Subject: Uncrewed sailing boat for water sampling

Hello,

We are a university group that monitors water quality in a sheltered bay. Hiring a crewed launch limits us to a few days a month. We want a small uncrewed sailing boat that lives on sunlight, follows a route by itself or under radio control, and logs water temperature and pH. We need two a year, and students will run them.

It carries 2 kg of probes and their electronics. The probes are 12 mm and 6 mm in diameter, with their tips in the water. It also carries our stereo camera (175 x 30 x 33 mm, two M3 threads 80 mm apart), looking forward from at least 0.9 m above the water.

It should stay out for a week on four to five hours of full sun a day, and get through one day with none. If the wind dies, it must be able to come home under power for an hour. It should sail under control in 8 m/s of wind and survive gusts of 12 m/s, including an accidental gybe. It must come upright after lying with its mast on the water, and stay afloat if flooded. Everything lives in salt water and strong sun.

With the mast out, it must fit a bay 3.1 m long and 1.7 m wide. Our trolley takes 220 kg. The channel allows 0.9 m of draught, and a footbridge leaves 3.6 m above the water.

The supply should be 12 V, to suit our equipment. Whatever battery you choose must be ventilated to EN 62485-2. Someone in a boat alongside must be able to cut the power by hand.

The budget is in the middle: we can pay for reliability, not for refinement. A small wood and metal workshop will build the boats. It cannot lay up moulded laminate hulls, and two boats a year will not pay for production tooling.

Regards,
Coastal monitoring group

# The design

**A hull that comes back up**

The knockdown settles the type. A catamaran would carry the solar panel easily, but with its mast on the water it tends to stay there. I choose a single hull with a ballast bulb on a deep fin.

The workshop cannot lay up a laminate, so the hull is marine plywood. Strip planking would allow a rounder shape, but it takes far more handwork. Instead, every skin curves in one direction only: the sides are 5 mm and the bottom 6 mm, cut flat and bent round the frames. The tightest side radius is 2490 mm, which strains the outer ply by 5 / (2 x 2490) = 0.1%. Frames, deck and shelves are routed, slotted together and bonded with epoxy. The hull is 2490 mm long and 1110 mm over the gunwales.

The bulb sits at the end of a stainless plate 160 x 8 mm. Its two iron halves are identical, so one simple sand-casting pattern makes both. They hold about 3.35 litres of metal, so 3.35 x 7.2 = 24 kg. With the boat on its side, bulb, plate and fin put about 175 N m on the plate where it enters the hull. Its section modulus is 160 x 8² / 6 = 1707 mm³, which gives about 100 MPa, roughly half the yield of 316. Lead would be heavier in the same shape, but iron can be milled and handled like any other casting.

The keel goes in from below and is held by four M10 bolts through a plywood trunk, above the waterline. The bolt pattern stands 5 mm ahead of the plate's middle, so a reversed keel will not bolt in.

**Sail area under a footbridge**

A tall triangular sail would meet the bridge. I use one square-headed sail of about 2.2 m², because it carries width high up on a short mast. A jib would need a second sheet and more control, and a rigid wing could not be lowered.

In a 12 m/s gust the sail takes ½ x 1.2 x 12² x 2.2 x 1.3 = about 250 N, at 1450 mm above the deck. The weakest place on the 60 x 2 mm mast is the cable hole just above the collar. There the moment is about 340 N m and the nominal stress about 80 MPa, in 6061-T6 that yields at about 240 MPa.

Only the sheet is powered; the wind moves the boom. Letting the boom out 80 degrees takes about 430 mm of line. I estimate 550 N in the sheet at most while sailing. A small servo drum would be lighter, but it would draw current all day just to hold. A bought 12 V winch has a mechanical load brake. It is far too strong at 13.3 kN, so its driver is limited to 20 A. It draws 12 A idle and 1 A more for each 90 N, so it stalls at 8 x 90 = 720 N. At 21 rpm on an 18.1 mm line radius it hauls 40 mm/s, or 11 s for the full travel.

A gybe in a 12 m/s gust should put about 990 N on the sheet. The strop at the boom is a weak link of 1.4 kN. Each newton there bends the boom by at most 0.16 N m, so the 25 x 5 mm tube sees 224 N m over 1335 mm³, or 168 MPa, when the link parts. The vang's link is worse: I estimate 220 MPa in the boom before it parts, which leaves little reserve even without the sheet's share: this link must be weaker.

Slack line under the deck would jam the drum, so a spring reel takes it up. A magnet in the sheet's stop bead opens a switch when the boom is home. Hauling is allowed only while that circuit is closed, so a broken wire also stops it.

**Steering**

I allow 20 N m at the rudder. A linear actuator of 500 N, with a self-locking screw, pushes a 130 mm tiller. At 35 degrees either way its lever shrinks to 106 mm, which still gives 53 N m. The tiller needs 149.1 mm of the 150 mm stroke, so the anchor has only about 0.4 mm to spare at each end and must be placed with care.

The 20 mm stainless stock turns in two acetal bushes inside a bonded aluminium tube, with its seal well above the waterline. A side load of 410 N on the blade puts about 160 MPa on the stock where it flattens to 14 mm.

**Living on sunlight**

A 150 W panel yields 600 to 750 Wh in four to five hours of full sun. I count 310 Wh standing load, 115 for the rudder, 40 for the winch and 110 for six hours of vision computing: 575 Wh a day. About 15% is lost in charging, so four hours leave 510 Wh and the battery must add 65. The panel lies across the boat on two rails. Lengthwise, its 1480 mm would cover the place where the sheet comes up, 1309 mm from the transom.

Two 105 Ah lead-acid batteries hold 2520 Wh. Lithium would save much of their 55 kg, but the trolley's limit does not ask for that and the budget would feel it. Lead-acid gives off gas, so two deck vents of 45 mm bore give 15.9 cm² in and the same out, where the standard asks 14. It also asks 2 m between openings in the same wall. On either side of the middle hatch they would stand only 820 mm apart, and both aft of the batteries. So one sits on the foredeck and the other beside the aft hatch, and the air passes the batteries on its way, through notches in the bulkheads under the deck.

For calms, a bought 12 V trolling motor of 240 N clamps to the transom. An inboard shaft would need another hole under water; this one lifts off for repair. It draws 50 A, so an hour costs 50 of the 210 Ah.

**Wiring, building and reaching things**

The boards sit in two printed boxes under the middle hatch, with the power units on the bulkhead beside them. Motor, panel and masthead leads unplug at sealed connectors. If the controller stops answering, a contactor drops the winch and the motor, and the rudder's driver is disabled. Brake and screw then hold sheet and rudder, so the boat may sail on; what frees the sheet must still be settled. A red isolator on the foredeck cuts every load, including the bilge pump.

At two boats a year I keep mostly to routed, laser-cut, machined and printed parts. The hatch covers are thermoformed over simple forms, with 10 degrees of draft.

The hull is fitted out while open. Rudder and keel go in then too, pushed up from below, so the boat must stand high for that, on a braced frame and never on a hoist. A jack must lift the keel, whose bulb alone weighs 24 kg, and hold it until its bolts are tight. The deck follows with most of its fittings. Batteries and boxes go in through the hatches, and the rig is assembled lying down and then stepped. The bow has no hatch; it is reached through two hand holes in the mast bulkhead, once the batteries are out.

**Check against the brief**

- Bay, 3.1 x 1.7 m: met. About 2.80 m with the motor on, and 1.48 m over the panel.
- Trolley, 220 kg: to be weighed. The budget is 170 kg, but the wide plywood hull may bring it to about 195.
- Draught, 0.9 m: about 0.81 m by estimate; to be tested afloat.
- Footbridge, 3.6 m: about 3.22 m to the top of the wind vane at that draught; to be tested with it.
- Camera, 0.9 m: about 1.09 m above the water at the same draught; to be tested with it.
- Payload, 2 kg, with both probes through the bottom: met. The tips reach at least 34 mm below it, and 2 kg sinks the boat about 1 mm.
- Route, radio control and logging: the electronics are aboard; to be tested with their software.
- Salt water and strong sun: to be tested. The iron bulb on its stainless plate relies on paint, bedding and zinc anodes.
- Control in 8 m/s: about 17 degrees of heel by estimate; to be tested.
- Gusts and gybe at 12 m/s: the mast holds the gust on paper. Its stress in a gybe, and the boom's with a weaker vang link, must be worked out; the gybe load is to be tested.
- Mast on the water: I estimate recovery from up to 115 degrees with the sealed mast; to be tested. It does not recover from fully upside down. That stays open: the group must say whether a sheltered bay allows it.
- Flooded: nine foam blocks give 103 litres; to be tested.
- A week on sunlight: to be tested. At four hours of sun the battery gives up 7 x 65 = 455 Wh, 18% of its charge, and the sail shades the panel.
- One sunless day: to be tested. From full charge it uses 23%, but at the end of such a week the drain comes to 6 x 65 + 575 = 965 Wh. That leaves 62%, and at 60% the autopilot turns for home. Shade can take those 43 Wh: the shaded yield must be worked out, and panel or loads changed to suit.
- An hour under power: current and capacity suffice, since 126 Ah are left at 60% charge; progress against wind is to be tested.
- 12 V and hand stop: met, with the isolator 0.32 m in from the gunwale.
- Battery ventilation: to be tested. The vents' bores are large enough by area; what the floats leave free must be asked of their maker. Their middles stand √(385² + 2030²) = 2066 mm apart, which leaves 2021 mm between the bores; the standard asks 2 m in the same wall. Near bow and stern they take more spray, and a float that shuts a vent under water also stops its air. The air flow is to be tested before any battery is charged aboard. The standard also keeps sparks clear of batteries: the winch's motor, 20 mm from one in plan, must be shown safe or moved.
- Cost: not costed.

design.py (build123d, millimetres) builds the pieces and their assembly, and ends with product, the parts list, where each made piece names the folder of its shop programs. Its other words: bodies: what moves as one, the first standing still; joins: how the copies of a body hold; joints: a tree, each at 0 in the pose drawn; loops: pins that close a linkage; cables: drawn only; order: each copy with the way it comes from, and how far; show: about six seconds of the product at work; slings: cloth or cord fast to two bodies; yearly: how many are made in a year; spec: the ratings, loads, sizes and flows of such a product; drives: what moves each axis; tools: tool points with their payload; balances: it walks, flies, swims or balances. Part 1 of 6:

FILE: design.py
"""F-Boat: an autonomous solar sailboat. x to starboard, y forward from the transom, z up from under the bulb."""
from functools import cache
from math import asin, atan2, ceil, copysign, cos, degrees, hypot, pi, radians, sin, sqrt, tan

from build123d import *


DECK, DECK_T = 1120, 6
SHEER = DECK - DECK_T
HULL_L, HALF_BEAM, FLARE, SIDE_T = 2490, 510, 5, 5
WAIST = (1020, 1080)  # the sides run straight between these stations
AFT_R, FORE_R = 5600, 2490  # the sides in plan
KEEL_LINE, BOTTOM_T = 690, 6
FLAT = (1030, 1340)  # level part of the bottom, round the keel
ROCKER_AFT, ROCKER_FORE = 3860, 8700
BILGE = KEEL_LINE + BOTTOM_T
STEM_RAKE, STEM_BACK = 8, 2425
TRANSOM_T = 15
HORN_FOOT, HORN_HEAD, HORN_TOP = 190, 100, 1290  # the raised middle of the transom: half widths, height
LIP_W, LIP_H, LIP_AFT, LIP_END = 45, 25, 20, 2370  # gunwale, and the deck's overhang
LIP_WALL, LIP_HOLLOW, LIP_LAND = 10, 17, 60  # it is hollowed from above between the stanchions
BULKHEAD_T, HOUSING = 9, 2  # bulkheads are housed in the deck
AFT_BULKHEAD, MAIN_BULKHEAD, MAST_BULKHEAD = 455, 1036, 1734
HOUSED = {AFT_BULKHEAD: 420, MAIN_BULKHEAD: 450, MAST_BULKHEAD: 360}  # half lengths of the tongues
CABLE_WAY, CABLE_WAY_Z = 44, 1065
CABLE_WAYS = {AFT_BULKHEAD: (-100, 100, 230), MAIN_BULKHEAD: (-230, -100, 100), MAST_BULKHEAD: (-270, 270)}
LIGHTENING = {AFT_BULKHEAD: (200, 822, 300, 80), MAIN_BULKHEAD: (230, 795, 330, 110), MAST_BULKHEAD: (205, 875, 240, 210)}  # hand holes: x, z, width, height
AIR_WAY, AIR_WAYS = (110, 44), {AFT_BULKHEAD: 330, MAIN_BULKHEAD: 330, MAST_BULKHEAD: 160}  # notches that let the batteries' gas along under the deck
LIMBER_R, LIMBER_X = 14, 60  # drains
FLOOR_T, FLOOR_TOP, FLOORS = 18, 740, (1285, 1600)
SHELF_T, TENON_W = 9, 80
STEERING_SHELF, STEERING_SPAN, STEERING_TENONS = 1000, (-200, 380), (-100, 280)
BOX_SHELF, BOX_SHELF_HALF, BOX_SHELF_TENONS = 900, 280, (-200, 200)
STEERING_WINDOWS = [(260, 190, (210, 155)), (80, 320, (-130, 230)), (280, 64, (90, 395)), (110, 80, (-5, 100))]  # width, length, middle
BOX_WINDOW, BOX_WINDOW_Y, WIRING_WINDOW = (200, 300), 665, (480, 110, (0, 935))
LEDGER = 20
PILOT = 3  # for 4.2 mm screws
PLANK_W, PLANK_T = 110, 12  # under the deck, from the keel trunk to the mast bulkhead
PLANK_Z = SHEER - PLANK_T
FOAM = (115, 400, 250)  # nine blocks, 103 litres, keep the flooded boat afloat

# ---- Hatches: width, length, height of the cover over its gasket; then the centres
AFT_HATCH, MID_HATCH, SIDE_HATCH = (630, 360, 60), (630, 520, 36), (330, 420, 36)
AFT_HATCH_AT, MID_HATCH_AT, SIDE_HATCH_AT = [(0, 255)], [(0, 750)], [(-210, 1460), (210, 1460)]  # the middle one opens on boxes, fuses and drivers
HATCHES = [(AFT_HATCH, AFT_HATCH_AT), (MID_HATCH, MID_HATCH_AT), (SIDE_HATCH, SIDE_HATCH_AT)]
COAMING_W, COAMING_T, HATCH_R = 35, 18, 60
GASKET_T, GASKET_GAP = 5, 3.5  # the covers are screwed down onto the inserts, which stand proud by the gap
COVER_T, COVER_FLANGE, COVER_DRAFT, COVER_EDGE, HATCH_SCREW_IN, HATCH_PITCH = 3, 28, 10, 14, 14, 230
COVER_Z = DECK + COAMING_T + GASKET_GAP
MOTOR_ENTRIES = [(55, 45), (90, 45)]  # on the aft cover

# ---- Keel
KEEL_Y, SPAR_W, SPAR_T, SPAR_TOP = 1165, 160, 8, 1245
HAND_HOLE, HAND_HOLE_Z = (100, 32), 1198
SPAR_WINDOW, SPAR_WINDOW_Z, FIN_WINDOW_Z = (200, 70), 990, 280  # in the trunk and in the fin, where it bends least
TRUNK_L, CHEEK_T, TRUNK_PLAY = 240, 18, 0.75  # a side; coated and routed 0.2 narrow, the slot still clears a plate of 8.3 by 0.7
TRUNK_FLARE, TRUNK_MOUTH = 1.5, 20  # both mouths of the slot flare: they lead the spar in, and take its bedding
SLOT_HALF_W, SLOT_HALF_L = SPAR_T / 2 + TRUNK_PLAY, SPAR_W / 2 + 2 * TRUNK_PLAY
SPAR_BEVEL, SPAR_BEVEL_ANGLE = 1.5, 30  # on its head
SPAR_EDGE = 0.5  # chamfer round its outline and its hand hole
KEEL_PITCH, KEEL_BOLT_LEAD = 110, 5  # the bolts stand ahead of the spar's middle, so that the keel bolts in nose forward only
KEEL_BOLTS = [(KEEL_BOLT_LEAD + hand * KEEL_PITCH / 2, z) for z in (860, 1030) for hand in (-1, 1)]  # above the waterline, which lies at 811
BACKING, KEEL_SEAL_T = (140, 32, 3), 1.5
FIN_CHORD, FIN_NOSE, FIN_SECTION, FOIL_TAIL = 230, 95, 0.12, 2  # nose ahead of the spar's middle; half the trailing edge
BULB_D, BULB_NOSE, BULB_TAIL = 120, 100, 160
BULB_BOLTS, BULB_SEAT, BULB_SEAT_D = (-45, 45), 27, 28
ANODE_D, ANODE_L = 25, 18  # zinc caps on the bulb's bolts, sunk in their seats
FIN_SPAN = KEEL_LINE - BULB_D
TRUNK_CAP = (44, 190, 22)

# ---- Rudder and its drive
RUDDER_Y, RUDDER_TOP, RUDDER_SPAN, RUDDER_SLOPE, RUDDER_SECTION = 220, 764, 460, 12, 0.15
RUDDER_ROOT, RUDDER_TIP, RUDDER_TAIL = 170, 135, -125  # chords; trailing edge from the stock
RUDDER_RANGE = 35
STOCK_D, STOCK_PLAY, STOCK_FOOT, STOCK_TOP = 20, 0.05, 590, 1062
SPIGOT_D, SPIGOT_L = 8, 14  # on its head, for the potentiometer's coupling
TANG_T, TANG_TOP, TANG_R = 14, 771, 6  # the flats run out in a radius; 410 N on the blade gives 160 MPa there
STOCK_FLAT, STOCK_FLAT_W = 9, 8  # seat of the set screw by which the rudder hangs
TUBE_FOOT, TUBE_D, TUBE_HEAD_D, TUBE_HEAD = 780, 32, 44, 14
TUBE_L = STEERING_SHELF + TUBE_HEAD - TUBE_FOOT
BUSH_D, BUSH_L, BUSH_FLANGE, BUSH_T, SEAL_D, SEAL_W, SEAL_SEAT = 25, 20, 30, 1.5, 35, 7, 9  # H7 seats
BUSH_BORE, BUSH_PRESS = 20.3, 0.08  # acetal: of 0.35 play on the stock, pressing in takes 0.08 and soaking 0.04
RUDDER_PAD, RUDDER_PAD_TOP = 80, 815
COLLAR_D, COLLAR_H, THRUST_T = 32, 10, 2
COLLAR_Z = TUBE_FOOT - BUSH_T - 0.3 - COLLAR_H
TILLER_R, TILLER_H, TILLER_HUB, TILLER_W = 130, 30, 40, 22
TILLER_Z = TUBE_FOOT + TUBE_L + THRUST_T
FORK_GAP, FORK_DEPTH, PIVOT_D, PIVOT_L = 20.6, 30, 6, 30
KEY_W, KEY_L, KEY_DEPTH, KEYWAY_TO = 6, 25, 3.5, 12.8  # DIN 6885
ACTUATOR_Z = TILLER_Z + TILLER_H / 2
ANCHOR = (330, RUDDER_Y + round(TILLER_R * cos(radians(RUDDER_RANGE))))
ANCHOR_BLOCK, ANCHOR_BOLTS = (-10, 42, 22), [(30, -12), (30, 12)]  # from x, to x, half width
ANCHOR_GAP_END = 19
STOP_D, STOP_H, STOPS = 16, 40, [(-56, RUDDER_Y + 42), (56, RUDDER_Y + 42)]
BRACKET_T, BRACKET_W, POT_HOLE, POT_TAB = 2, 40, 10.3, 9.5
RUDDER_POT_Z, RUDDER_POT_BACK, BRACKET_FOOT, BRACKET_NOSE = 1088, 40, 28, 16
BRACKET_SCREWS = [(-11, 17), (11, 17)]  # across, and out from the upright
POT_D, POT_BUSH, POT_BUSH_L, POT_SHAFT, POT_REACH, POT_LUGS = 22, 10, 8, 6, 23, (0, -16, -8)  # both potentiometers

SHEET_POST_Y, SHEET_POST_FOOT, SHEET_POST_HEAD, SHEET_POST_H = 1300, (64, 72), (48, 46), 125
SHEET_POST_SCREWS = [(x, SHEET_POST_Y) for x in (-21, 21)]
LEAD_Y, SHEET_D, LINK_D = SHEET_POST_Y + 9, 4, 2.5  # the sheet, and the cord of the weak links
POST_PILOT, POST_WASHER = 45, (6.4, 25, 2)
BEAD_OUT = 14  # at home the stop bead stands over the switch, and this far short of seating on the lead
HOME_Y, HOME_D, HOME_L, HOME_ROOF = LEAD_Y - 16, 6, 25, 2  # the magnet in the sheet's stop bead opens a reed switch in the post
SHEAVE_R, SHEAVE_DROP, BLOCK_SCREWS, BLOCK_PITCH = 15, 22, [(-16, 21), (16, 21)], 150  # two lead blocks under the plank
BLOCK_BASE, TEE_FLANGE, TEE_BARREL, TEE_SUNK = (46, 32, 3), (19, 1.3), (7.5, 9), 1.5  # they are bolted through the plank to tee nuts sunk in its top
LEAD_BLOCKS = [(0, LEAD_Y), (0, LEAD_Y + BLOCK_PITCH)]
REEL_Z, REEL_D, REEL_AXLE, REEL_SCREWS, RING_R = 724, 56, (32, 20), (-19, 19), 8  # a spring reel draws the slack sheet down between them by a ring
VANG_H, VANG_D, VANG_LINK = 22, 6, 35  # its eye at the mast's foot lies on the boom's swing axis, so its length holds at every angle
WINCH_FOOT, WINCH_Z, WINCH_BOLTS, DRUM_D = 55, 1030, (-40, 40), 32
WINCH_Y = MAST_BULKHEAD - WINCH_FOOT
COUPLING_D, COUPLING_L, COUPLING_X, WINCH_POT_X = 20, 26, -70, -108
COUPLING_SCREWS = (5, 21)

# ---- Rig: heights run up the raked mast from the deck
MAST_Y, MAST_RAKE, MAST_D, MAST_WALL, MAST_H = 1795, 2, 60, 2, 2835
MAST_HEEL, MAST_PLAY = -385, 0.4
MAST_TUBE_D, MAST_TUBE_WALL, MAST_TUBE = 70, 4, (-365, -14)
PARTNER, MAST_COLLAR_SPIGOT = (140, 190, 24), 24  # the partner covers the points of the collar's screws
MAST_COLLAR_D, MAST_NECK_D, MAST_FLANGE_D, MAST_FLANGE_T, MAST_COLLAR_H = 80, 75, 120, 8, 50
MAST_SEAL, MAST_SEAL_H, MAST_GROOVE, STEP_DRAIN = 3, 12, (64.8, 4.2), 6  # O-ring in the collar, and the well's drain
MAST_COLLAR_SCREWS = [(x, y) for x in (-42, 42) for y in (-28, 28)]
MAST_PIN_H, CAP_PIN_H, MAST_CABLE_H = 37, 2765, 95
MAST_PLUGS, MAST_PLUG_L, MAST_LEADS, MAST_LEAD_D = (515, 2758), 15, [(9, 10), (9, 17)], 3.5  # the mast is sealed between them and gives 6 litres of buoyancy
MAST_DAM_H = MAST_PIN_H - 4  # a blind plug shuts the bore just under the cross bolt, whose holes drain the mast onto the deck
HALYARD_D, HALYARD_EYES, HALYARD_BOSS = 3, [(0, -68), (68, 0)], 12
HALYARD_CLEAT_H, HALYARD_SCREWS = 260, (-10, 10)  # on the mast's starboard side
CAP_D, CAP_T, CAP_CONE, CAP_SLEEVE_D, CAP_SLEEVE = 160, 10, 40, 68, 90
ARM, ARM_SPAN, ARM_SCREWS, WIND_Y = (20, 15, 2), (-34, 195), (42, 66), 210
WIND_SCREW = 180
ARM_HOLE, ARM_BUSH = 12.5, (10.5, 13.8, 1)  # the leads' way down, and the bore and flange of its bush
ARM_Z = MAST_H + CAP_T
DOME_SCREWS = (-26, 26)
SWING_AFT, BOOM_H, BOOM_POSE, BOOM_RANGE, BOOM_LIFT = 46, 443, 2, 80, 3
SADDLE_W, SADDLE_H, SADDLE_BACK, SADDLE_BOLTS = 30, 96, 35, (-38, 38)
SPACER_D, SPACER_WALL, SPACER_L = 8, 1, 58  # they carry the saddle's bolts across the mast
LUG_R, LUG_T, TOGGLE_H, TOGGLE_PLAY, TONGUE_T, LIFT_AFT = 9, 8, 24, 0.2, 10, 32
TOGGLE_BORE, TOGGLE_THRUST, TACK_HOLE = 8, 1, (14, 6)  # H7 seat and flange of its bushes; the tack's lashing
BOOM_D, BOOM_WALL, BOOM_L = 25, 5, 1500  # lengths along the boom run from its lifting pin
BOOM_FORK, BOOM_SPIGOT, BOOM_SLOT, BOOM_BOLT = (-10, 26), 36, 16, 44
VANG_AT, OUTHAUL_AT = 370, 1460
SHEET_AT, BAND_EYE = 1000, 25  # this near the clew, each newton of the sheet bends the boom by 0.16 N m at most
LUFF_D, LUFF_STUD, SWAGE_D, SWAGE_L = 5, 6, 9, 40
# The sail: distance aft of the luff wire, height up the mast
CLOTH_T, TAPE_W, TAPE_END_R, DOUBLER_W = 0.5, 60, 75, 120
BATTEN_W, BATTEN_T, POCKET_W = 20, {"lower": 3, "upper": 3, "top": 5}, 44  # glass strip; the top one props the square head with up to 220 N
POCKET_END = (10, BATTEN_W, 3)  # folded webbing, stitched into each end of a pocket
SLEEVE_W, SLEEVE_BORE, SLEEVE_LEAN, SLEEVE_R = 40, 8, 8, 5  # the sleeve turns and slides on the luff wire
TACK, HEAD, PEAK, CLEW = (20, 600), (20, 2680), (555, 2665), (1405, 562)
UPPER_LEECH, LOWER_LEECH, FOOT_ROUND = (895, 2105), (1175, 1410), (730, 520)
BATTENS = {"lower": ((20, 1350), LOWER_LEECH), "upper": ((20, 2070), UPPER_LEECH), "top": ((20, 2250), (565, 2630))}
PATCHES = {"tack": (TACK, 180), "head": (HEAD, 195), "clew": (CLEW, 190), "peak": (PEAK, 150)}
WINDOW, WINDOW_SIZE, WINDOW_LAP = (205, 1563), (76, 86), 12
TACK_EYE, HEAD_EYE, CLEW_EYE, EYELET_D, LASHING_D = (54, 622), (54, 2655), (1372, 588), 10, 3
SEAM_W, SEAM_T, HEM_W = 10, 0.2, 20
SEAMS = [
    [HEAD, (115, 2075), (120, 1355), TACK], [HEAD, (270, 2080), (300, 1365), TACK], [HEAD, (440, 2085), (550, 1375), (620, 500)], [(440, 2085), (720, 1385), CLEW],
    [HEAD, (350, 2480), (600, 2095), (880, 1395), CLEW], [HEAD, (440, 2545), (770, 2100), (1040, 1405), CLEW],
    [TACK, (575, 1080), CLEW], [TACK, (590, 880), CLEW], [TACK, (605, 690), CLEW]]
TELLTALES, TELLTALE_L = [(120, 1560), (290, 1580)], 180
LEECH_TELLTALES, LEECH_TELLTALE = [(655, 2495), (972, 1905)], (75, -110)
CORNER_STRAP, STRAP_FROM = (80, 20, 1), 12  # webbing from each eyelet into its patch
CORNER_STRAPS = {"tack": (TACK_EYE, 50), "head": (HEAD_EYE, -55), "clew": (CLEW_EYE, 140)}

# ---- Rails, panel and bow frame
RAIL_W, RAIL_H, RAIL_WALL, RAIL_OUT, RAIL_END = 20, 30, 2, 22, 35
STANCHIONS, STANCHION_H, STANCHION_FOOT, STANCHION_HEAD = (45, 826, 1595, 2300), 95, (42, 85), (20, 40)
STANCHION_PILOT, STANCHION_BORE = 5.2, 32
STANCHION_WEB, STANCHION_POCKET = 19, [(32, 28, 0), (13, 9, 80)]  # hollow either side of the screws
RAIL_Z = DECK + STANCHION_H
RAIL_TOP = RAIL_Z + RAIL_H
PANEL, PANEL_AFT, PANEL_RIM, PANEL_CELLS, CELL_GAP = (1480, 670, 35), 345, 22, (9, 4), 5
CLIP_W, CLIP_FOOT, CLIP_SEAT, CLIP_HOLE = 30, 26, 24, 13  # end clamps
CLIP_STATIONS = (PANEL_AFT - CLIP_HOLE, PANEL_AFT + PANEL[1] + CLIP_HOLE)
POST_Y, POST_W, POST_WALL, POST_TOP = 2150, 30, 2, 1705
POST_BORE, GROMMET_HOLE, GROMMET_PITCH, GROMMET_SQUEEZE = 22, 20, 5, 0.8  # every hole from the camera to the computer passes a USB plug
FRAME_ARM_T, FRAME_ARM, FRAME_BOLTS = 6, (1880, 2200), (1920, 2070)
BRACE_H, BRACE_TOP, BRACE_FOOT_Y = 35, 1460, 1895
FOOT_PLATE, FOOT_BOLTS = (100, 64, 4), [(-36, 0), (36, 0)]
STAFF_W, STAFF, STAFF_BOLTS, CAMERA_BOLTS = 25, (1625, 1975), (1645, 1685), (-50, 50)
STAFF_Y = POST_Y + (POST_W - STAFF_W) / 2 - POST_WALL  # bolted against the post's forward wall
CAMERA_Z, CAMERA_BOX, CAMERA_BACK, CAMERA_FRONT, CAMERA_WALL, CAMERA_R = 1905, (215, 140), 28, 72, 3, 14
CAMERA_WINDOW, CAMERA_PANE = (165, 40), (181, 56, 3)
ROOF_T, ROOF_EAVES, ROOF_VISOR = 4, 7, 10  # the camera box's flat roof, and its overhang at the sides and in front
CAMERA_RIM, CAMERA_RIM_W, CAMERA_RIM_AT = 3, 8, 55
FOAM_T, FOAM_GAP = 3, 2  # gaskets of the camera and electronics boxes, as cut and as squeezed
CAMERA_SCREWS = [(x, y) for x in (-95.5, 95.5) for y in (-58, 58)]
STAFF_SLOT = 60  # behind the camera box; the USB plug, 40 long, goes in lying along the staff
STEREO_SCREWS, STEREO_SEAT = [(-40, 0), (40, 0)], 58
BREATHER = (40, -CAMERA_BOX[1] / 2 - 3, 14)  # under the camera box

# ---- Deck fittings
CLEATS, CLEAT_BOLTS = [(-385, 175), (385, 175), (-145, 2225), (145, 2225)], (-18, 18)
CLEAT_PAD, CLEAT_PAD_IN = (110, 140, 12), 15  # bonded under the deck, which then bends to less than 20 MPa under a snatch of 1.9 kN
ISOLATOR, ISOLATOR_BOLTS = (45, 2045), [(-48, 0), (48, 0)]
ISOLATOR_HOLE, ISOLATOR_PAD = 56, (130, 80, 12)  # it is screwed to inserts from above, and lifts out with its leads
PANEL_SOCKETS = [(-70, 1160), (-105, 1200)]
MAST_SOCKETS = [(110, 1775), (110, 1815)]
SOCKET_HOLE, SOCKET_FACE, SOCKET_TAIL, SIGNAL_PLUG_H, POWER_PLUG_H = 16.5, 4, 15, 46, 32  # deck connectors
GLAND, SPLIT_GLAND, GLAND_PLAY, BUSH_HOLE = 16, 25, 0.5, 12  # the large glands pass plugs or several leads
PUMP_OUTLET = (390, 920)

# ---- Auxiliary motor
MOTOR_PIVOT, MOTOR_TILT, MOTOR_SHAFT_D, MOTOR_TOP, POD_DEPTH = (-85, 1300), 5, 28, 460, 660
POD_D, POD_NOSE, POD_TAIL, PROPELLER_D = 85, 105, -105, 220
PAD_HALF, PAD_BACK, PAD_FRONT, PAD_CAP, PAD_LOW = (98, 76), 20, 15, 12, (1075, 1190)
PAD_POCKET, PAD_POCKET_AT = (62, 135, 15), (35, 1152)  # against the transom, under the bracket's seat
CLAMP_X, CLAMP_Z, CLAMP_HANDLE = (-42, 42), 1258, 50  # the handles turn 30 clear of the aft cover

# ---- Batteries and electronics
BATTERY, BATTERY_AT = (175, 330, 235), [(-210, 1455), (210, 1455)]
TRAY, TRAY_RECESS, TRAY_WINDOW, STRAP_W, STRAP_T = (225, 370, 12), 6, (125, 100, 82), 38, 1.5
VENTS, VENT_BORE, VENT_HOLE = [(385, 320), (0, 2350)], 45, 52  # the batteries lie between them; 16 cm2 in and out and 2 m apart, where EN 62485-2 asks 14 and 2
BATTERY_Z = FLOOR_TOP + TRAY[2] - TRAY_RECESS
BOX, BOX_WALL, BOX_FLOOR, BOX_R, BOSS_H = (230, 280, 80), 4, 3, 10, 7
COMPUTER_BOX, CONTROL_BOX = (-135, 695), (135, 695)
BOX_EARS = [(x, y) for x in (-123, 123) for y in (-100, 100)]
BOX_SCREWS = [(x, y) for x in (-107, 107) for y in (-132, 0, 132)]
BOX_GLANDS, AFT_GLANDS, BOX_GLAND_Z = (-72, -24, 24, 72), [(72,), (-35, 25)], 56
BOX_GLAND_SIZES, AFT_GLAND_SIZES = (SPLIT_GLAND, SPLIT_GLAND, GLAND, SPLIT_GLAND), (SPLIT_GLAND, GLAND)
BOX_COLLAR, BOX_LID_T = 8, 4  # the lid is screwed down onto the collars
COMPUTER_LID_T, HEAT_SINK, HEAT_BRIDGE, BRIDGE_SCREWS, BRIDGE_THREAD = 2, (100, 110, 25), (40, 40, 50), [(0, -12), (0, 12)], 12
SPREADER_Y, SPREADER_H, GAP_PAD_T = -12, 18.8, 2  # the lid squeezes the pad on the Jetson's heat spreader to 1.6
# Each board: its middle in the box, its holes, and its turn. All ports face an open lane of 50 or more
JETSON = (-50, -83), [(x, y) for x in (-43, 43) for y in (-29, 29)], 0
RASPBERRY = (35, -88), [(x, y) for x in (-39, 19) for y in (-24.5, 24.5)], 90
REGULATOR_5V = (50, 97), [(-28, -18), (28, 18)], 0
ROUTER, AUTOPILOT, MODEM, RECEIVER, LOAD_SWITCH = (-56, 85), (50, 44), (85, -40), (85, -96), (84, 2)  # on foam tape
MEGA = (-70, -76), [(-36.8, -24.1), (-35.6, 24.1), (45.7, -24.1), (39.4, 24.1)], -90
UNO = (-10, -92), [(-20.3, -24.1), (-19, 24.1), (31.8, -19), (31.8, 8.9)], -90
DRIVE_BOARD = (48, 38), [(x, y) for x in (-45, 45) for y in (-30, 30)], 0
DRIVE_BOARD_SIZE, BOARD_T = (100, 70), 1.6
SOCKETS = {"supply": (-31, 28), "regulator": (-17, 28), "coil": (-3, 28), "winch pot": (12, 29), "winch driver": (24, 29), "motor driver": (35, 29),
           "actuator": (-28, -28), "rudder pot": (34, -29), "Mega": (12, -29), "home switch": (45, 16)}  # on the drive board
REGULATOR_12V = (-62, 80), REGULATOR_5V[1], 0
PH_AMPLIFIER = (65, -105), [(-17, -12), (17, 12)], 0
# Plugs to USB 2.0, IEC 60603-7, IEC 60130-10 and IEC 61169-8: width, height and length of the nose, the grip and the socket
PLUGS = {"USB-A": ((12, 4.5, 9), (16, 8, 28), (14.5, 16, 17)), "USB-B": ((8, 7.3, 9), (12, 11, 28), (12, 11, 16)), "RJ45": ((11.7, 8, 13), (14, 13, 22), (16, 13.5, 21)),
         "DC": ((5.5, 5.5, 9), (10, 10, 24), (9, 11, 14)), "BNC": ((9.6, 9.6, 10), (14, 14, 30), (14, 15, 22))}
PLUG_NECK, SOCKET_PINCH = 3, 0.04
# Ports: the plug, the socket's mouth, and the way that it faces in degrees
PORTS = {"Jetson": [("USB-A", -32, 45, 90), ("USB-A", -13, 45, 90), ("RJ45", 8, 45, 90), ("DC", 28, 45, 90)],
         "Raspberry Pi": [("RJ45", 44.5, 18, 0), ("USB-A", 44.5, -1, 0), ("USB-A", 44.5, -19, 0)],
         "Router": [("RJ45", -18, -37, -90), ("RJ45", 2, -37, -90), ("DC", 26, -37, -90)],
         "Arduino Mega": [("USB-B", -57, 11, 180)], "Arduino Uno": [("USB-B", -41, 11, 180)], "pH amplifier": [("BNC", -6, 24, 90)]}
ANTENNA, ANTENNAS, ANTENNA_Z = (20, 100, 2), (-220, -290, -360), 1060  # high on the wooden transom, clear of the panel and the boxes
# Power units on the main bulkhead: x, width, depth
POWER_Z, POWER_H, STRIP_H, STRIP_OUT, EAR_T, EAR_OUT = 975, 80, 16, 30, 4, 9
CHARGER, FUSE_BLOCK, GUARD, CONTACTOR = (-385, 110, 35), (-205, 150, 35), (-70, 40, 35), (20, 60, 50)
BREAKERS, WINCH_DRIVER, MOTOR_DRIVER = (115, 50, 45), (210, 60, 40), (340, 120, 40)
POWER_UNITS = [CHARGER, FUSE_BLOCK, GUARD, CONTACTOR, BREAKERS, WINCH_DRIVER, MOTOR_DRIVER]
MONITOR, MONITOR_AT, MONITOR_STUDS, MONITOR_STUD_H = (80, 40, 25), (-215, 925), (-22, 22), 15  # the shunt, on the bulkhead's fore face
MONITOR_SCREWS = [(MONITOR_AT[0] + hand * (MONITOR[0] / 2 + EAR_OUT), MONITOR_AT[1]) for hand in (-1, 1)]
LINK_SADDLE, LINK_OUT = (30, 30, 3), 8.2  # it holds the batteries' minus link on the keel trunk, 20 clear of the sheet's take-up
PROBES, PROBE_HOLDER_D, PROBE_ROOF, PUMP = (-170, 1160), 84, 6, (170, 1220)
PROBE_FLANGE_D, PROBE_FLANGE_T, PROBE_BOLTS = 136, 5, [(x, y) for x in (-41, 41) for y in (-41, 41)]  # outside the hull, bolted through it

UP, DOWN, FORE, AFT, STARBOARD, PORT = (0, 0, 1), (0, 0, -1), (0, 1, 0), (0, -1, 0), (1, 0, 0), (-1, 0, 0)
CUT, KEEP = Mode.SUBTRACT, Mode.INTERSECT


# ---- Features that many pieces share
def block(x0, x1, y0, y1, z0, z1, mode=Mode.ADD):
    add(Solid.make_box(x1 - x0, y1 - y0, z1 - z0, Plane((x0, y0, z0))), mode=mode)


def rod(d, start, way, length, mode=Mode.ADD):
    add(Solid.make_cylinder(d / 2, length, Plane(start, z_dir=way)), mode=mode)


def drill(d, starts, way, depth):
    add([Solid.make_cylinder(d / 2, depth, Plane(start, z_dir=way)) for start in starts], mode=CUT)


def level(points, z, centre=(0, 0)):
    return [(centre[0] + x, centre[1] + y, z) for x, y in points]


def rounded(w, h, r, z=0, centre=(0, 0)):
    with BuildSketch(Plane((*centre, z))) as sketch:
        RectangleRounded(w, h, r)
    return sketch.sketch


def outline(points, plane=Plane.XY):
    with BuildSketch(plane) as sketch:
        Polygon(*points, align=None)
    return sketch.sketch


def hexagon(flats, z):
    with BuildSketch(Plane.XY.offset(z)) as sketch:
        RegularPolygon(flats / 2, 6, major_radius=False)
    return sketch.sketch


def half_section(outside, inside=None):
    """Half the section of a turned piece, from its (radius, z) lines, both listed from the same end."""
    inside = inside or [(0, outside[0][1]), (0, outside[-1][1])]
    return outline(outside + inside[::-1], Plane.XZ)


def box_section(w, h, wall, plane=Plane.XY):
    with BuildSketch(plane) as sketch:
        Rectangle(w, h)
        Rectangle(w - 2 * wall, h - 2 * wall, mode=CUT)
    return sketch.sketch


def folded(points, t, width):
    """A strip of sheet folded along the middle line (y, z), inside radius t, centred across x."""
    with BuildPart() as strip:
        with BuildSketch(Plane.YZ):
            with BuildLine():
                middle = FilletPolyline(*points, radius=1.5 * t)
            sides = [middle.wire().offset_2d(t / 2, side=side, closed=False) for side in (Side.LEFT, Side.RIGHT)]
            ends = [min((sides[1] @ 0, sides[1] @ 1), key=lambda p: (p - sides[0] @ k).length) for k in (0, 1)]
            add(Face(Wire([*sides[0].edges(), *sides[1].edges(), *(Edge.make_line(sides[0] @ k, ends[k]) for k in (0, 1))])))
        extrude(amount=width / 2, both=True)
    return strip.part


def facing(points, way, frame=Location()):
    """Places whose z axis points along way."""
    return [frame * Plane(point, z_dir=way).location for point in points]


# ---- The hull's lines
def sheer_at(y, out=0):
    """Half breadth and heading at station y, of the line that runs so far outside the sheer."""
    radius, ahead = (AFT_R, min(y - WAIST[0], 0)) if y < WAIST[1] else (FORE_R, y - WAIST[1])
    angle = asin(ahead / (radius + out))
    return HALF_BEAM - radius + (radius + out) * cos(angle), degrees(angle)


def beside(y, out, z, hand=1):
    """A place on that line: its y axis runs along it."""
    x, angle = sheer_at(y, out)
    return Location((hand * x, y, z), (0, 0, hand * angle))


def sheer_line(out, y0, y1):
    stations = [y0, *(y for y in WAIST if y0 < y < y1), y1]
    point = lambda y: (sheer_at(y, out)[0], y)
    return [Edge.make_line(point(a), point(b)) if (a, b) == WAIST else Edge.make_three_point_arc(point(a), point((a + b) / 2), point(b)) for a, b in zip(stations, stations[1:])]


def inside_sheer(out, y0, y1, x=0):
    corners = [(sheer_at(y1, out)[0], y1), (x, y1), (x, y0), (sheer_at(y0, out)[0], y0)]
    return Face(Wire([*sheer_line(out, y0, y1), *(Edge.make_line(a, b) for a, b in zip(corners, corners[1:]))]))


def bilge_at(y):
    """Height of the bottom's inner face."""
    radius, beyond = (ROCKER_AFT, max(FLAT[0] - y, 0)) if y < FLAT[1] else (ROCKER_FORE, y - FLAT[1])
    return BILGE + radius - sqrt(radius**2 - beyond**2)


def rocker_line(y0, y1):
    point = lambda y: (-600, y, bilge_at(y))
    arc = lambda a, b: Edge.make_three_point_arc(point(a), point((a + b) / 2), point(b))
    return [arc(y0, FLAT[0]), Edge.make_line(point(FLAT[0]), point(FLAT[1])), arc(FLAT[1], y1)]


def stem_at(z):
    return HULL_L - (SHEER - z) * tan(radians(STEM_RAKE))


FLARED = Pos(HALF_BEAM, 0, SHEER) * Rot(0, FLARE, 0) * Pos(-HALF_BEAM, 0, 0)
RULING = Vector(sin(radians(FLARE)), 0, cos(radians(FLARE)))
FOREFOOT = stem_at(bilge_at(stem_at(bilge_at(HULL_L))))


@cache
def profile_room(top=SHEER):
    """All between bottom, transom, stem and sheer, seen from the side."""
    corners = [(-600, FOREFOOT, bilge_at(FOREFOOT)), (-600, stem_at(top), top), (-600, 0, top), (-600, 0, bilge_at(0))]
    face = Face(Wire([*rocker_line(0, FOREFOOT), *(Edge.make_line(a, b) for a, b in zip(corners, corners[1:]))]))
    return Solid.extrude(face, (1200, 0, 0))


@cache
def plan_room(inset):
    """All between the two flared sides, so far inside their skin."""
    half = Solid.extrude(FLARED * Pos(0, 0, -520) * inside_sheer(-inset, -40, HULL_L + 10, -700), RULING * 640)
    return (half & half.mirror(Plane.YZ)).solid()


@cache
def hull_room():
    return (plan_room(SIDE_T) & profile_room()).solid()


@cache
def side_skin():
    """Outer face of the starboard side; its inner edge meets the deck."""
    whole = Shell([Face.extrude(FLARED * Pos(0, 0, -520) * edge, RULING * 640) for edge in sheer_line(0, -40, HULL_L + 10)])
    return Shell((whole & profile_room(SHEER - SIDE_T * sin(radians(FLARE)))).faces())


@cache
def bottom_skin():
    """Inner face of the bottom, with the openings for keel, rudder and probes."""
    with BuildPart() as plan:
        add(plan_room(0))
        block(-SLOT_HALF_W - TRUNK_FLARE, SLOT_HALF_W + TRUNK_FLARE, KEEL_Y - SLOT_HALF_L, KEEL_Y + SLOT_HALF_L, 0, DECK, CUT)
        drill(TUBE_D + 8, [(0, RUDDER_Y, 0)], UP, DECK)
        drill(PROBE_HOLDER_D + 0.6, [(*PROBES, 0)], UP, DECK)
        drill(5.5, level(PROBE_BOLTS, 0, PROBES), UP, DECK)
    whole = Shell([Face.extrude(edge, (1200, 0, 0)) for edge in rocker_line(0, FOREFOOT)])
    return Shell((whole & plan.part.solid()).faces())


def thickened(skin, t, way):
    """A panel with square edges, grown from its skin toward way."""
    face = min(skin.faces(), key=lambda f: f.geom_type != GeomType.PLANE)
    return Solid.thicken(skin, t if face.normal_at().dot(Vector(way)) > 0 else -t)


# ---- Hull pieces
@cache
def make_bottom():
    with BuildPart() as bottom:
        add(thickened(bottom_skin(), BOTTOM_T, DOWN))
    return bottom.part


@cache
def make_starboard_side():
    with BuildPart() as side:
        add(thickened(side_skin(), SIDE_T, PORT))
    return side.part


def make_port_side():
    with BuildPart() as side:
        mirror(make_starboard_side(), Plane.YZ)
    return side.part


def make_transom():
    with BuildPart() as transom:
        add(hull_room())
        block(-600, 600, 0, TRANSOM_T, 0, DECK, KEEP)
        with BuildSketch(Plane.XZ) as horn:
            Polygon((-300, SHEER - 10), (300, SHEER - 10), (300, SHEER), (HORN_FOOT, SHEER), (HORN_HEAD, HORN_TOP), (-HORN_HEAD, HORN_TOP), (-HORN_FOOT, SHEER), (-300, SHEER), align=None)
            fillet([v for v in horn.vertices() if abs(abs(v.X) - HORN_FOOT) < 1], 8)
        extrude(amount=-TRANSOM_T)
    return transom.part


def make_stem():
    with BuildPart() as stem:
        add(hull_room())
        block(-300, 300, STEM_BACK, HULL_L + 10, 0, DECK, KEEP)
    return stem.part


def frame_blank(y, t, top):
    """A frame at station y, bevelled to the hull, with its two drains."""
    with BuildPart() as frame:
        add(hull_room())
        block(-600, 600, y, y + t, 0, top, KEEP)
        drill(2 * LIMBER_R, [(x, y, bilge_at(y)) for x in (-LIMBER_X, LIMBER_X)], FORE, t)
    return frame.part


def bulkhead_blank(y, mortises):
    with BuildPart() as bulkhead:
        add(frame_blank(y, BULKHEAD_T, SHEER))
        half, rise = HOUSED[y], HOUSING - 0.2
        extrude(outline([(-half, SHEER), (half, SHEER), (half - 20, SHEER + rise), (20 - half, SHEER + rise)], Plane.XZ.offset(-y)), BULKHEAD_T, FORE)
        drill(CABLE_WAY, [(x, y, CABLE_WAY_Z) for x in CABLE_WAYS[y]], FORE, BULKHEAD_T)
        if y in LIGHTENING:
            x, z, w, h = LIGHTENING[y]
            with BuildSketch(Plane.XZ.offset(-y)):
                with Locations((-x, z), (x, z)):
                    SlotOverall(w, h)
            extrude(amount=-BULKHEAD_T, mode=CUT)
        with BuildSketch(Plane.XZ.offset(-y)):
            with Locations((-AIR_WAYS[y], SHEER), (AIR_WAYS[y], SHEER)):
                RectangleRounded(*AIR_WAY, 15)
        extrude(amount=-BULKHEAD_T, mode=CUT)
        for x, top in mortises:
            with BuildSketch(Plane.XZ.offset(-y)):
                with Locations((x, top - SHELF_T / 2)):
                    SlotCenterToCenter(TENON_W, SHELF_T + 0.2)
            extrude(amount=-BULKHEAD_T, mode=CUT)
    return bulkhead.part


def unit_screws(unit):
    x, width = unit[:2]
    return [(x + hand * (width / 2 + EAR_OUT), POWER_Z) for hand in (-1, 1)]


def make_aft_bulkhead():
    with BuildPart() as bulkhead:
        add(bulkhead_blank(AFT_BULKHEAD, [(x, STEERING_SHELF) for x in STEERING_TENONS] + [(x, BOX_SHELF) for x in BOX_SHELF_TENONS]))
    return bulkhead.part


def make_main_bulkhead():
    with BuildPart() as bulkhead:
        add(bulkhead_blank(MAIN_BULKHEAD, [(x, BOX_SHELF) for x in BOX_SHELF_TENONS]))
        drill(PILOT, [(x, MAIN_BULKHEAD, z) for unit in POWER_UNITS for x, z in unit_screws(unit)], FORE, BULKHEAD_T)
        drill(PILOT, [(x, MAIN_BULKHEAD, z) for x, z in MONITOR_SCREWS], FORE, BULKHEAD_T)
    return bulkhead.part


WINCH_POT_SCREWS = [(WINCH_POT_X + BRACKET_T / 2 - out, WINCH_Z + across) for across, out in BRACKET_SCREWS]


def make_mast_bulkhead():
    with BuildPart() as bulkhead:
        add(bulkhead_blank(MAST_BULKHEAD, []))
        drill(8.5, [(x, MAST_BULKHEAD, WINCH_Z) for x in WINCH_BOLTS], FORE, BULKHEAD_T)
        drill(4.5, [(x, MAST_BULKHEAD, z) for x, z in WINCH_POT_SCREWS], FORE, BULKHEAD_T)
    return bulkhead.part


def make_keel_floor():
    with BuildPart() as floor:
        add(frame_blank(FLOORS[0], FLOOR_T, FLOOR_TOP))
        drill(PILOT, [(x, FLOORS[0], REEL_Z) for x in REEL_SCREWS], FORE, FLOOR_T)
    return floor.part


def make_battery_floor():
    with BuildPart() as floor:
        add(frame_blank(FLOORS[1], FLOOR_T, FLOOR_TOP))
    return floor.part


def tenons(xs, y, way, top):
    """Tenons through a bulkhead, with a relief for the cutter at each shoulder."""
    for x in xs:
        block(x - TENON_W / 2, x + TENON_W / 2, min(y, y + way * BULKHEAD_T), max(y, y + way * BULKHEAD_T), top - SHELF_T, top)
        drill(9, [(x + hand * (TENON_W / 2 + 4.5), y, top) for hand in (-1, 1)], DOWN, SHELF_T)


RUDDER_POT_SCREWS = [(across, RUDDER_Y - RUDDER_POT_BACK - out) for across, out in BRACKET_SCREWS]


def make_steering_shelf():
    with BuildPart() as shelf:
        block(*STEERING_SPAN, TRANSOM_T, AFT_BULKHEAD, STEERING_SHELF - SHELF_T, STEERING_SHELF)
        tenons(STEERING_TENONS, AFT_BULKHEAD, 1, STEERING_SHELF)
        for w, l, centre in STEERING_WINDOWS:
            extrude(rounded(w, l, 30, STEERING_SHELF, centre), -SHELF_T, mode=CUT)
        drill(TUBE_D + 0.2, [(0, RUDDER_Y, STEERING_SHELF)], DOWN, SHELF_T)
        drill(6.6, level(ANCHOR_BOLTS, STEERING_SHELF, ANCHOR) + level(STOPS, STEERING_SHELF), DOWN, SHELF_T)
        drill(4.5, level(RUDDER_POT_SCREWS, STEERING_SHELF), DOWN, SHELF_T)
    return shelf.part


def make_box_shelf():
    with BuildPart() as shelf:
        block(-BOX_SHELF_HALF, BOX_SHELF_HALF, AFT_BULKHEAD + BULKHEAD_T, MAIN_BULKHEAD, BOX_SHELF - SHELF_T, BOX_SHELF)
        tenons(BOX_SHELF_TENONS, AFT_BULKHEAD + BULKHEAD_T, -1, BOX_SHELF)
        tenons(BOX_SHELF_TENONS, MAIN_BULKHEAD, 1, BOX_SHELF)
        for w, l, centre in (*[(*BOX_WINDOW, (x, BOX_WINDOW_Y)) for x, _ in (COMPUTER_BOX, CONTROL_BOX)], WIRING_WINDOW):
            extrude(rounded(w, l, 30, BOX_SHELF, centre), -SHELF_T, mode=CUT)
        drill(PILOT, level(BOX_EARS, BOX_SHELF, COMPUTER_BOX) + level(BOX_EARS, BOX_SHELF, CONTROL_BOX), DOWN, SHELF_T)
    return shelf.part


def make_ledger():
    with BuildPart() as ledger:
        block(*STEERING_SPAN, -LEDGER / 2, LEDGER / 2, -LEDGER / 2, LEDGER / 2)
    return ledger.part


def make_rudder_pad():
    with BuildPart() as pad:
        extrude(rounded(RUDDER_PAD, RUDDER_PAD, 12, RUDDER_PAD_TOP, (0, RUDDER_Y)), -60)
        add(profile_room(), mode=KEEP)
        drill(TUBE_D + 0.2, [(0, RUDDER_Y, RUDDER_PAD_TOP)], DOWN, 60)
    return pad.part


TRUNK_MOUTHS = [Pos(0, 0, BILGE), Location((0, 0, SHEER), (0, 180, 0))]


def trunk_mouth():
    wide = SLOT_HALF_W + TRUNK_FLARE
    return outline([(-wide, 0), (wide, 0), (SLOT_HALF_W, TRUNK_MOUTH), (-SLOT_HALF_W, TRUNK_MOUTH)], Plane.XZ)


@cache
def make_trunk_cheek():
    with BuildPart() as cheek:
        block(0, CHEEK_T, -TRUNK_L / 2, TRUNK_L / 2, BILGE, SHEER)
        block(0, SLOT_HALF_W, -SLOT_HALF_L, SLOT_HALF_L, BILGE, SHEER, CUT)
        for mouth in TRUNK_MOUTHS:
            extrude(mouth * trunk_mouth(), SLOT_HALF_L, both=True, mode=CUT)
        drill(10.5, [(0, y, z) for y, z in KEEL_BOLTS], STARBOARD, CHEEK_T)
    return cheek.part


def make_port_trunk_cheek():
    with BuildPart() as cheek:
        mirror(make_trunk_cheek(), Plane.YZ)
    return cheek.part


@cache
def make_battery_tray():
    w, l, t = TRAY
    with BuildPart() as tray:
        extrude(rounded(w, l, 10), t)
        extrude(rounded(BATTERY[0] + 1, BATTERY[1] + 1, 8, t), -TRAY_RECESS, mode=CUT)
        for hand in (-1, 1):
            extrude(rounded(*TRAY_WINDOW[:2], 25, 0, (0, hand * TRAY_WINDOW[2])), t, mode=CUT)
        with BuildSketch():
            with GridLocations(BATTERY[0] + 4, 1, 2, 1):
                SlotCenterToCenter(STRAP_W + 2, 10, rotation=90)
        extrude(amount=t, mode=CUT)
    return tray.part


STANCHION_SEATS = [(hand, y) for hand in (-1, 1) for y in STANCHIONS]
STANCHION_HOLES = [(hand * sheer_at(y, RAIL_OUT)[0], y) for hand, y in STANCHION_SEATS]
CLEAT_HOLES = [(x, y + dy) for x, y in CLEATS for dy in CLEAT_BOLTS]
ISOLATOR_HOLES = [p[:2] for p in level(ISOLATOR_BOLTS, 0, ISOLATOR)]
FOOT_HOLES = [p[:2] for p in level(FOOT_BOLTS, 0, (0, BRACE_FOOT_Y))]
LIP_INNER = HORN_FOOT + 12


def make_deck():
    with BuildPart() as deck:
        with BuildSketch(Plane.XY.offset(SHEER)) as plan:
            add(inside_sheer(LIP_W, -LIP_AFT, LIP_END))
            add(inside_sheer(0, LIP_END - 50, HULL_L))
            fillet([v for v in plan.vertices() if abs(v.Y - LIP_END) < 1], 8)
            mirror(about=Plane.YZ)
            with Locations((0, TRANSOM_T - 40)):
                RectangleRounded(2 * LIP_INNER, 80, 7, mode=CUT)
            for (w, l, _), centres in HATCHES:
                with Locations(*centres):
                    RectangleRounded(w - 2 * COAMING_W, l - 2 * COAMING_W, HATCH_R - COAMING_W, mode=CUT)
            with Locations((0, KEEL_Y)):
                SlotCenterToCenter(SPAR_W, SPAR_T + 2, rotation=90, mode=CUT)
        extrude(amount=DECK_T)
        for y, half in HOUSED.items():
            with BuildSketch(Plane((0, y + BULKHEAD_T / 2, SHEER))):
                SlotCenterToCenter(2 * half, BULKHEAD_T + 0.2)
            extrude(amount=HOUSING, mode=CUT)
        for d, points in [
            (MAST_COLLAR_D + 0.4, [(0, MAST_Y)]), (4.5, [(x, MAST_Y + y) for x, y in MAST_COLLAR_SCREWS]),
            (6.6, STANCHION_HOLES + FOOT_HOLES + SHEET_POST_SCREWS + [(0, HOME_Y)]), (5.5, CLEAT_HOLES + ISOLATOR_HOLES),
            (SPLIT_GLAND + GLAND_PLAY, [(0, POST_Y)]), (SOCKET_HOLE, MAST_SOCKETS + PANEL_SOCKETS), (11, [(0, LEAD_Y)]), (26, [PUMP_OUTLET]), (ISOLATOR_HOLE, [ISOLATOR]), (VENT_HOLE, VENTS),
        ]:
            drill(d, level(points, DECK), DOWN, DECK_T)
    return deck.part

@cache
def make_starboard_gunwale():
    with BuildPart() as gunwale:
        extrude(Pos(0, 0, SHEER) * inside_sheer(LIP_W, 0, LIP_END), LIP_H, DOWN)
        add(plan_room(0), mode=CUT)
        for y0, y1 in zip(STANCHIONS, STANCHIONS[1:]):
            with BuildSketch(Plane.XY.offset(SHEER)) as hollow:
                add(rail_strip(LIP_WALL, LIP_W - LIP_WALL, y0 + LIP_LAND + LIP_WALL, y1 - LIP_LAND - LIP_WALL, LIP_WALL))
                fillet([v for end in hollow.edges() if round(end.length) == LIP_W - 2 * LIP_WALL for v in end.vertices()], 9)
            extrude(amount=LIP_HOLLOW, dir=DOWN, mode=CUT)
        drill(6.6, level([p for p in STANCHION_HOLES if p[0] > 0], SHEER), DOWN, LIP_H)
    return gunwale.part


def make_port_gunwale():
    with BuildPart() as gunwale:
        mirror(make_starboard_gunwale(), Plane.YZ)
    return gunwale.part


STERN_LIP_L = round(sheer_at(-LIP_AFT, LIP_W)[0]) - LIP_INNER


@cache
def make_stern_lip():
    with BuildPart() as lip:
        Box(STERN_LIP_L, LIP_AFT, LIP_H)
    return lip.part


def make_king_plank():
    with BuildPart() as plank:
        block(-PLANK_W / 2, PLANK_W / 2, KEEL_Y + TRUNK_L / 2, MAST_BULKHEAD, PLANK_Z, SHEER)
        drill(6.6, level(SHEET_POST_SCREWS + [(0, HOME_Y)], SHEER), DOWN, PLANK_T)
        drill(11, [(0, LEAD_Y, SHEER)], DOWN, PLANK_T)
        for centre in LEAD_BLOCKS:
            drill(TEE_BARREL[0] + 0.3, level(BLOCK_SCREWS, SHEER, centre), DOWN, PLANK_T)
            drill(TEE_FLANGE[0] + 1, level(BLOCK_SCREWS, SHEER, centre), DOWN, TEE_SUNK)
    return plank.part


def make_mast_partner():
    w, l, t = PARTNER
    with BuildPart() as partner:
        extrude(rounded(w, l, 8, 0, (0, MAST_BULKHEAD + BULKHEAD_T + l / 2 - MAST_Y)), -t)
        drill(MAST_COLLAR_D + 0.4, [(0, 0, 0)], DOWN, t)
        drill(PILOT, level(MAST_COLLAR_SCREWS, 0), DOWN, t)
        drill(4.5, level(FOOT_HOLES, 0, (0, -MAST_Y)), DOWN, t)
    return partner.part


def make_isolator_pad():
    w, l, t = ISOLATOR_PAD
    with BuildPart() as pad:
        extrude(rounded(w, l, 25), t)
        drill(ISOLATOR_HOLE, [(0, 0, 0)], UP, t)
        drill(7.5, level(ISOLATOR_BOLTS, 0), UP, t)
    return pad.part


@cache
def make_cleat_pad():
    w, l, t = CLEAT_PAD
    with BuildPart() as pad:
        extrude(rounded(w, l, 25, 0, (-CLEAT_PAD_IN, 0)), t)
        drill(5.5, [(0, y, 0) for y in CLEAT_BOLTS], UP, t)
    return pad.part


# ---- Hatches
def hatch_screws(hatch):
    x, y = hatch[0] / 2 - HATCH_SCREW_IN, hatch[1] / 2 - HATCH_SCREW_IN
    row = lambda half: [round(half * (2 * k / count - 1), 1) for count in [ceil(2 * half / HATCH_PITCH)] for k in range(count + 1)]
    return [(u, hand * y) for hand in (-1, 1) for u in row(x - 55)] + [(hand * x, v) for hand in (-1, 1) for v in row(y - 55)]


def hatch_ring(hatch, t, hole, depth):
    w, l, _ = hatch
    with BuildPart() as ring:
        with BuildSketch():
            RectangleRounded(w, l, HATCH_R)
            RectangleRounded(w - 2 * COAMING_W, l - 2 * COAMING_W, HATCH_R - COAMING_W, mode=CUT)
        extrude(amount=t)
        drill(hole, level(hatch_screws(hatch), t), DOWN, depth)
    return ring.part


def cover_form(hatch, skin, margin=0):
    """The raised form on its plate, grown by a skin: 0 is the cover's inside."""
    w, l, h = hatch
    lean, foot = tan(radians(COVER_DRAFT)), COVER_FLANGE + COVER_T - skin / cos(radians(COVER_DRAFT))
    top = h - COVER_T + skin
    with BuildPart() as form:
        loft([rounded(w - 2 * inset, l - 2 * inset, HATCH_R + 15 - inset, z) for z in (-5, top) for inset in [foot + z * lean]], ruled=True)
        fillet(form.edges().group_by(Axis.Z)[-1], COVER_EDGE - COVER_T + skin)
        extrude(rounded(w + 2 * margin, l + 2 * margin, HATCH_R, skin), -10 - skin)
        fillet(form.faces().filter_by(Plane.XY).sort_by(Axis.Z)[1].inner_wires()[0].edges(), 2 * COVER_T - skin)
    return form.part


def hatch_cover(hatch):
    with BuildPart() as cover:
        add(cover_form(hatch, COVER_T))
        add(cover_form(hatch, 0, 5), mode=CUT)
        drill(5.5, level(hatch_screws(hatch), 0), UP, COVER_T)
    return cover.part


def make_aft_coaming():
    return hatch_ring(AFT_HATCH, COAMING_T, 7.5, COAMING_T)


def make_mid_coaming():
    return hatch_ring(MID_HATCH, COAMING_T, 7.5, COAMING_T)


@cache
def make_side_coaming():
    return hatch_ring(SIDE_HATCH, COAMING_T, 7.5, COAMING_T)


def make_aft_gasket():
    return hatch_ring(AFT_HATCH, GASKET_T, 10.4, GASKET_T)


def make_mid_gasket():
    return hatch_ring(MID_HATCH, GASKET_T, 10.4, GASKET_T)


@cache
def make_side_gasket():
    return hatch_ring(SIDE_HATCH, GASKET_T, 10.4, GASKET_T)


def make_aft_cover():
    with BuildPart() as cover:
        add(hatch_cover(AFT_HATCH))
        drill(SOCKET_HOLE, level(MOTOR_ENTRIES, AFT_HATCH[2]), DOWN, COVER_T)
    return cover.part


def make_mid_cover():
    return hatch_cover(MID_HATCH)


@cache
def make_side_cover():
    return hatch_cover(SIDE_HATCH)


# ---- Keel and rudder
def half_foil(chord, thickness, nose, z):
    """Starboard half of a NACA four-digit section with a blunt tail."""
    half = lambda u: 5 * thickness * chord * (0.2969 * sqrt(u) - 0.126 * u - 0.3516 * u**2 + 0.2843 * u**3 - 0.1036 * u**4) + FOIL_TAIL * u**2
    steps = [k / 12 for k in range(13)]
    points = [(half(k * k), nose - chord * k * k, z) for k in steps]
    tail = (0, nose - chord, z)
    return Face(Wire([Edge.make_spline(points, parameters=steps), Edge.make_line(points[-1], tail), Edge.make_line(tail, points[0])]))


def spar_blank():
    with BuildPart() as spar:
        with BuildSketch(Plane.YZ) as plate:
            Rectangle(SPAR_W, SPAR_TOP, align=(Align.CENTER, Align.MIN))
            fillet(plate.vertices().group_by(Axis.Y)[-1], 25)
            with Locations((0, HAND_HOLE_Z)):
                SlotOverall(*HAND_HOLE, mode=CUT)
            with Locations((KEEL_BOLT_LEAD, SPAR_WINDOW_Z), (0, FIN_WINDOW_Z)):
                SlotOverall(*SPAR_WINDOW, rotation=90, mode=CUT)
            with Locations(*KEEL_BOLTS, *[(y, BULB_D / 2) for y in BULB_BOLTS]):
                Circle(10.5 / 2, mode=CUT)
        extrude(amount=SPAR_T / 2, both=True)
    return spar.part


def make_keel_spar():
    face, run = SPAR_T / 2, SPAR_BEVEL / tan(radians(SPAR_BEVEL_ANGLE))
    with BuildPart() as spar:
        add(spar_blank())
        sides = spar.faces().filter_by(Plane.YZ)
        chamfer([edge for side in sides for rim in (side.outer_wire(), side.inner_wires().sort_by(Axis.Z)[-1]) for edge in rim.edges()], SPAR_EDGE)
        for hand in (-1, 1):
            extrude(outline([(hand * face, SPAR_TOP - run), (hand * face, SPAR_TOP), (hand * (face - SPAR_BEVEL), SPAR_TOP)], Plane.XZ), SPAR_W, both=True, mode=CUT)
    return spar.part


@cache
def make_keel_bedding():
    """Thickened epoxy, cast in each mouth of the trunk round the waxed spar: it takes up the play, and the keel still draws out."""
    with BuildPart() as bedding:
        extrude(trunk_mouth(), SLOT_HALF_L, both=True)
        block(-SPAR_T / 2, SPAR_T / 2, -SPAR_W / 2, SPAR_W / 2, 0, TRUNK_MOUTH, CUT)
    return bedding.part


@cache
def make_fin_half():
    with BuildPart() as fin:
        extrude(half_foil(FIN_CHORD, FIN_SECTION, FIN_NOSE, -FIN_SPAN / 2), FIN_SPAN, UP)
        block(0, SPAR_T / 2 + 0.1, -SPAR_W / 2 - 0.2, SPAR_W / 2 + 0.2, -FIN_SPAN, FIN_SPAN, CUT)
    return fin.part


def bulb_section():
    r, half = BULB_D / 2, SPAR_W / 2
    with BuildSketch() as section:
        with BuildLine():
            EllipticalCenterArc((0, half), r, BULB_NOSE, start_angle=0, arc_size=90)
            Line((r, half), (r, -half))
            TangentArc((r, -half), (6, -half - BULB_TAIL), tangent=(0, -1))
            Polyline((6, -half - BULB_TAIL), (0, -half - BULB_TAIL), (0, half + BULB_NOSE))
        make_face()
    return section.sketch


@cache
def bulb_blank():
    with BuildPart() as bulb:
        revolve(Rot(0, -90, 0) * bulb_section(), Axis.Y, 180)
    return bulb.part


@cache
def make_bulb_half():
    with BuildPart() as bulb:
        add(bulb_blank())
        block(0, SPAR_T / 2, -SPAR_W / 2 - 0.3, SPAR_W / 2 + 0.3, -BULB_D, BULB_D, CUT)
        drill(11, [(0, y, 0) for y in BULB_BOLTS], STARBOARD, BULB_D)
        drill(BULB_SEAT_D, [(BULB_SEAT, y, 0) for y in BULB_BOLTS], STARBOARD, BULB_D)
    return bulb.part


@cache
def make_backing_plate():
    with BuildPart() as plate:
        extrude(rounded(*BACKING[:2], 6), BACKING[2])
        drill(10.5, [(hand * KEEL_PITCH / 2, 0, 0) for hand in (-1, 1)], UP, BACKING[2])
    return plate.part


def make_trunk_cap():
    w, l, h = TRUNK_CAP
    with BuildPart() as cap:
        extrude(rounded(w, l, 12), h)
        fillet(cap.edges().group_by(Axis.Z)[-1], 6)
        block(-SLOT_HALF_W, SLOT_HALF_W, -SLOT_HALF_L, SLOT_HALF_L, 0, h, CUT)
    return cap.part
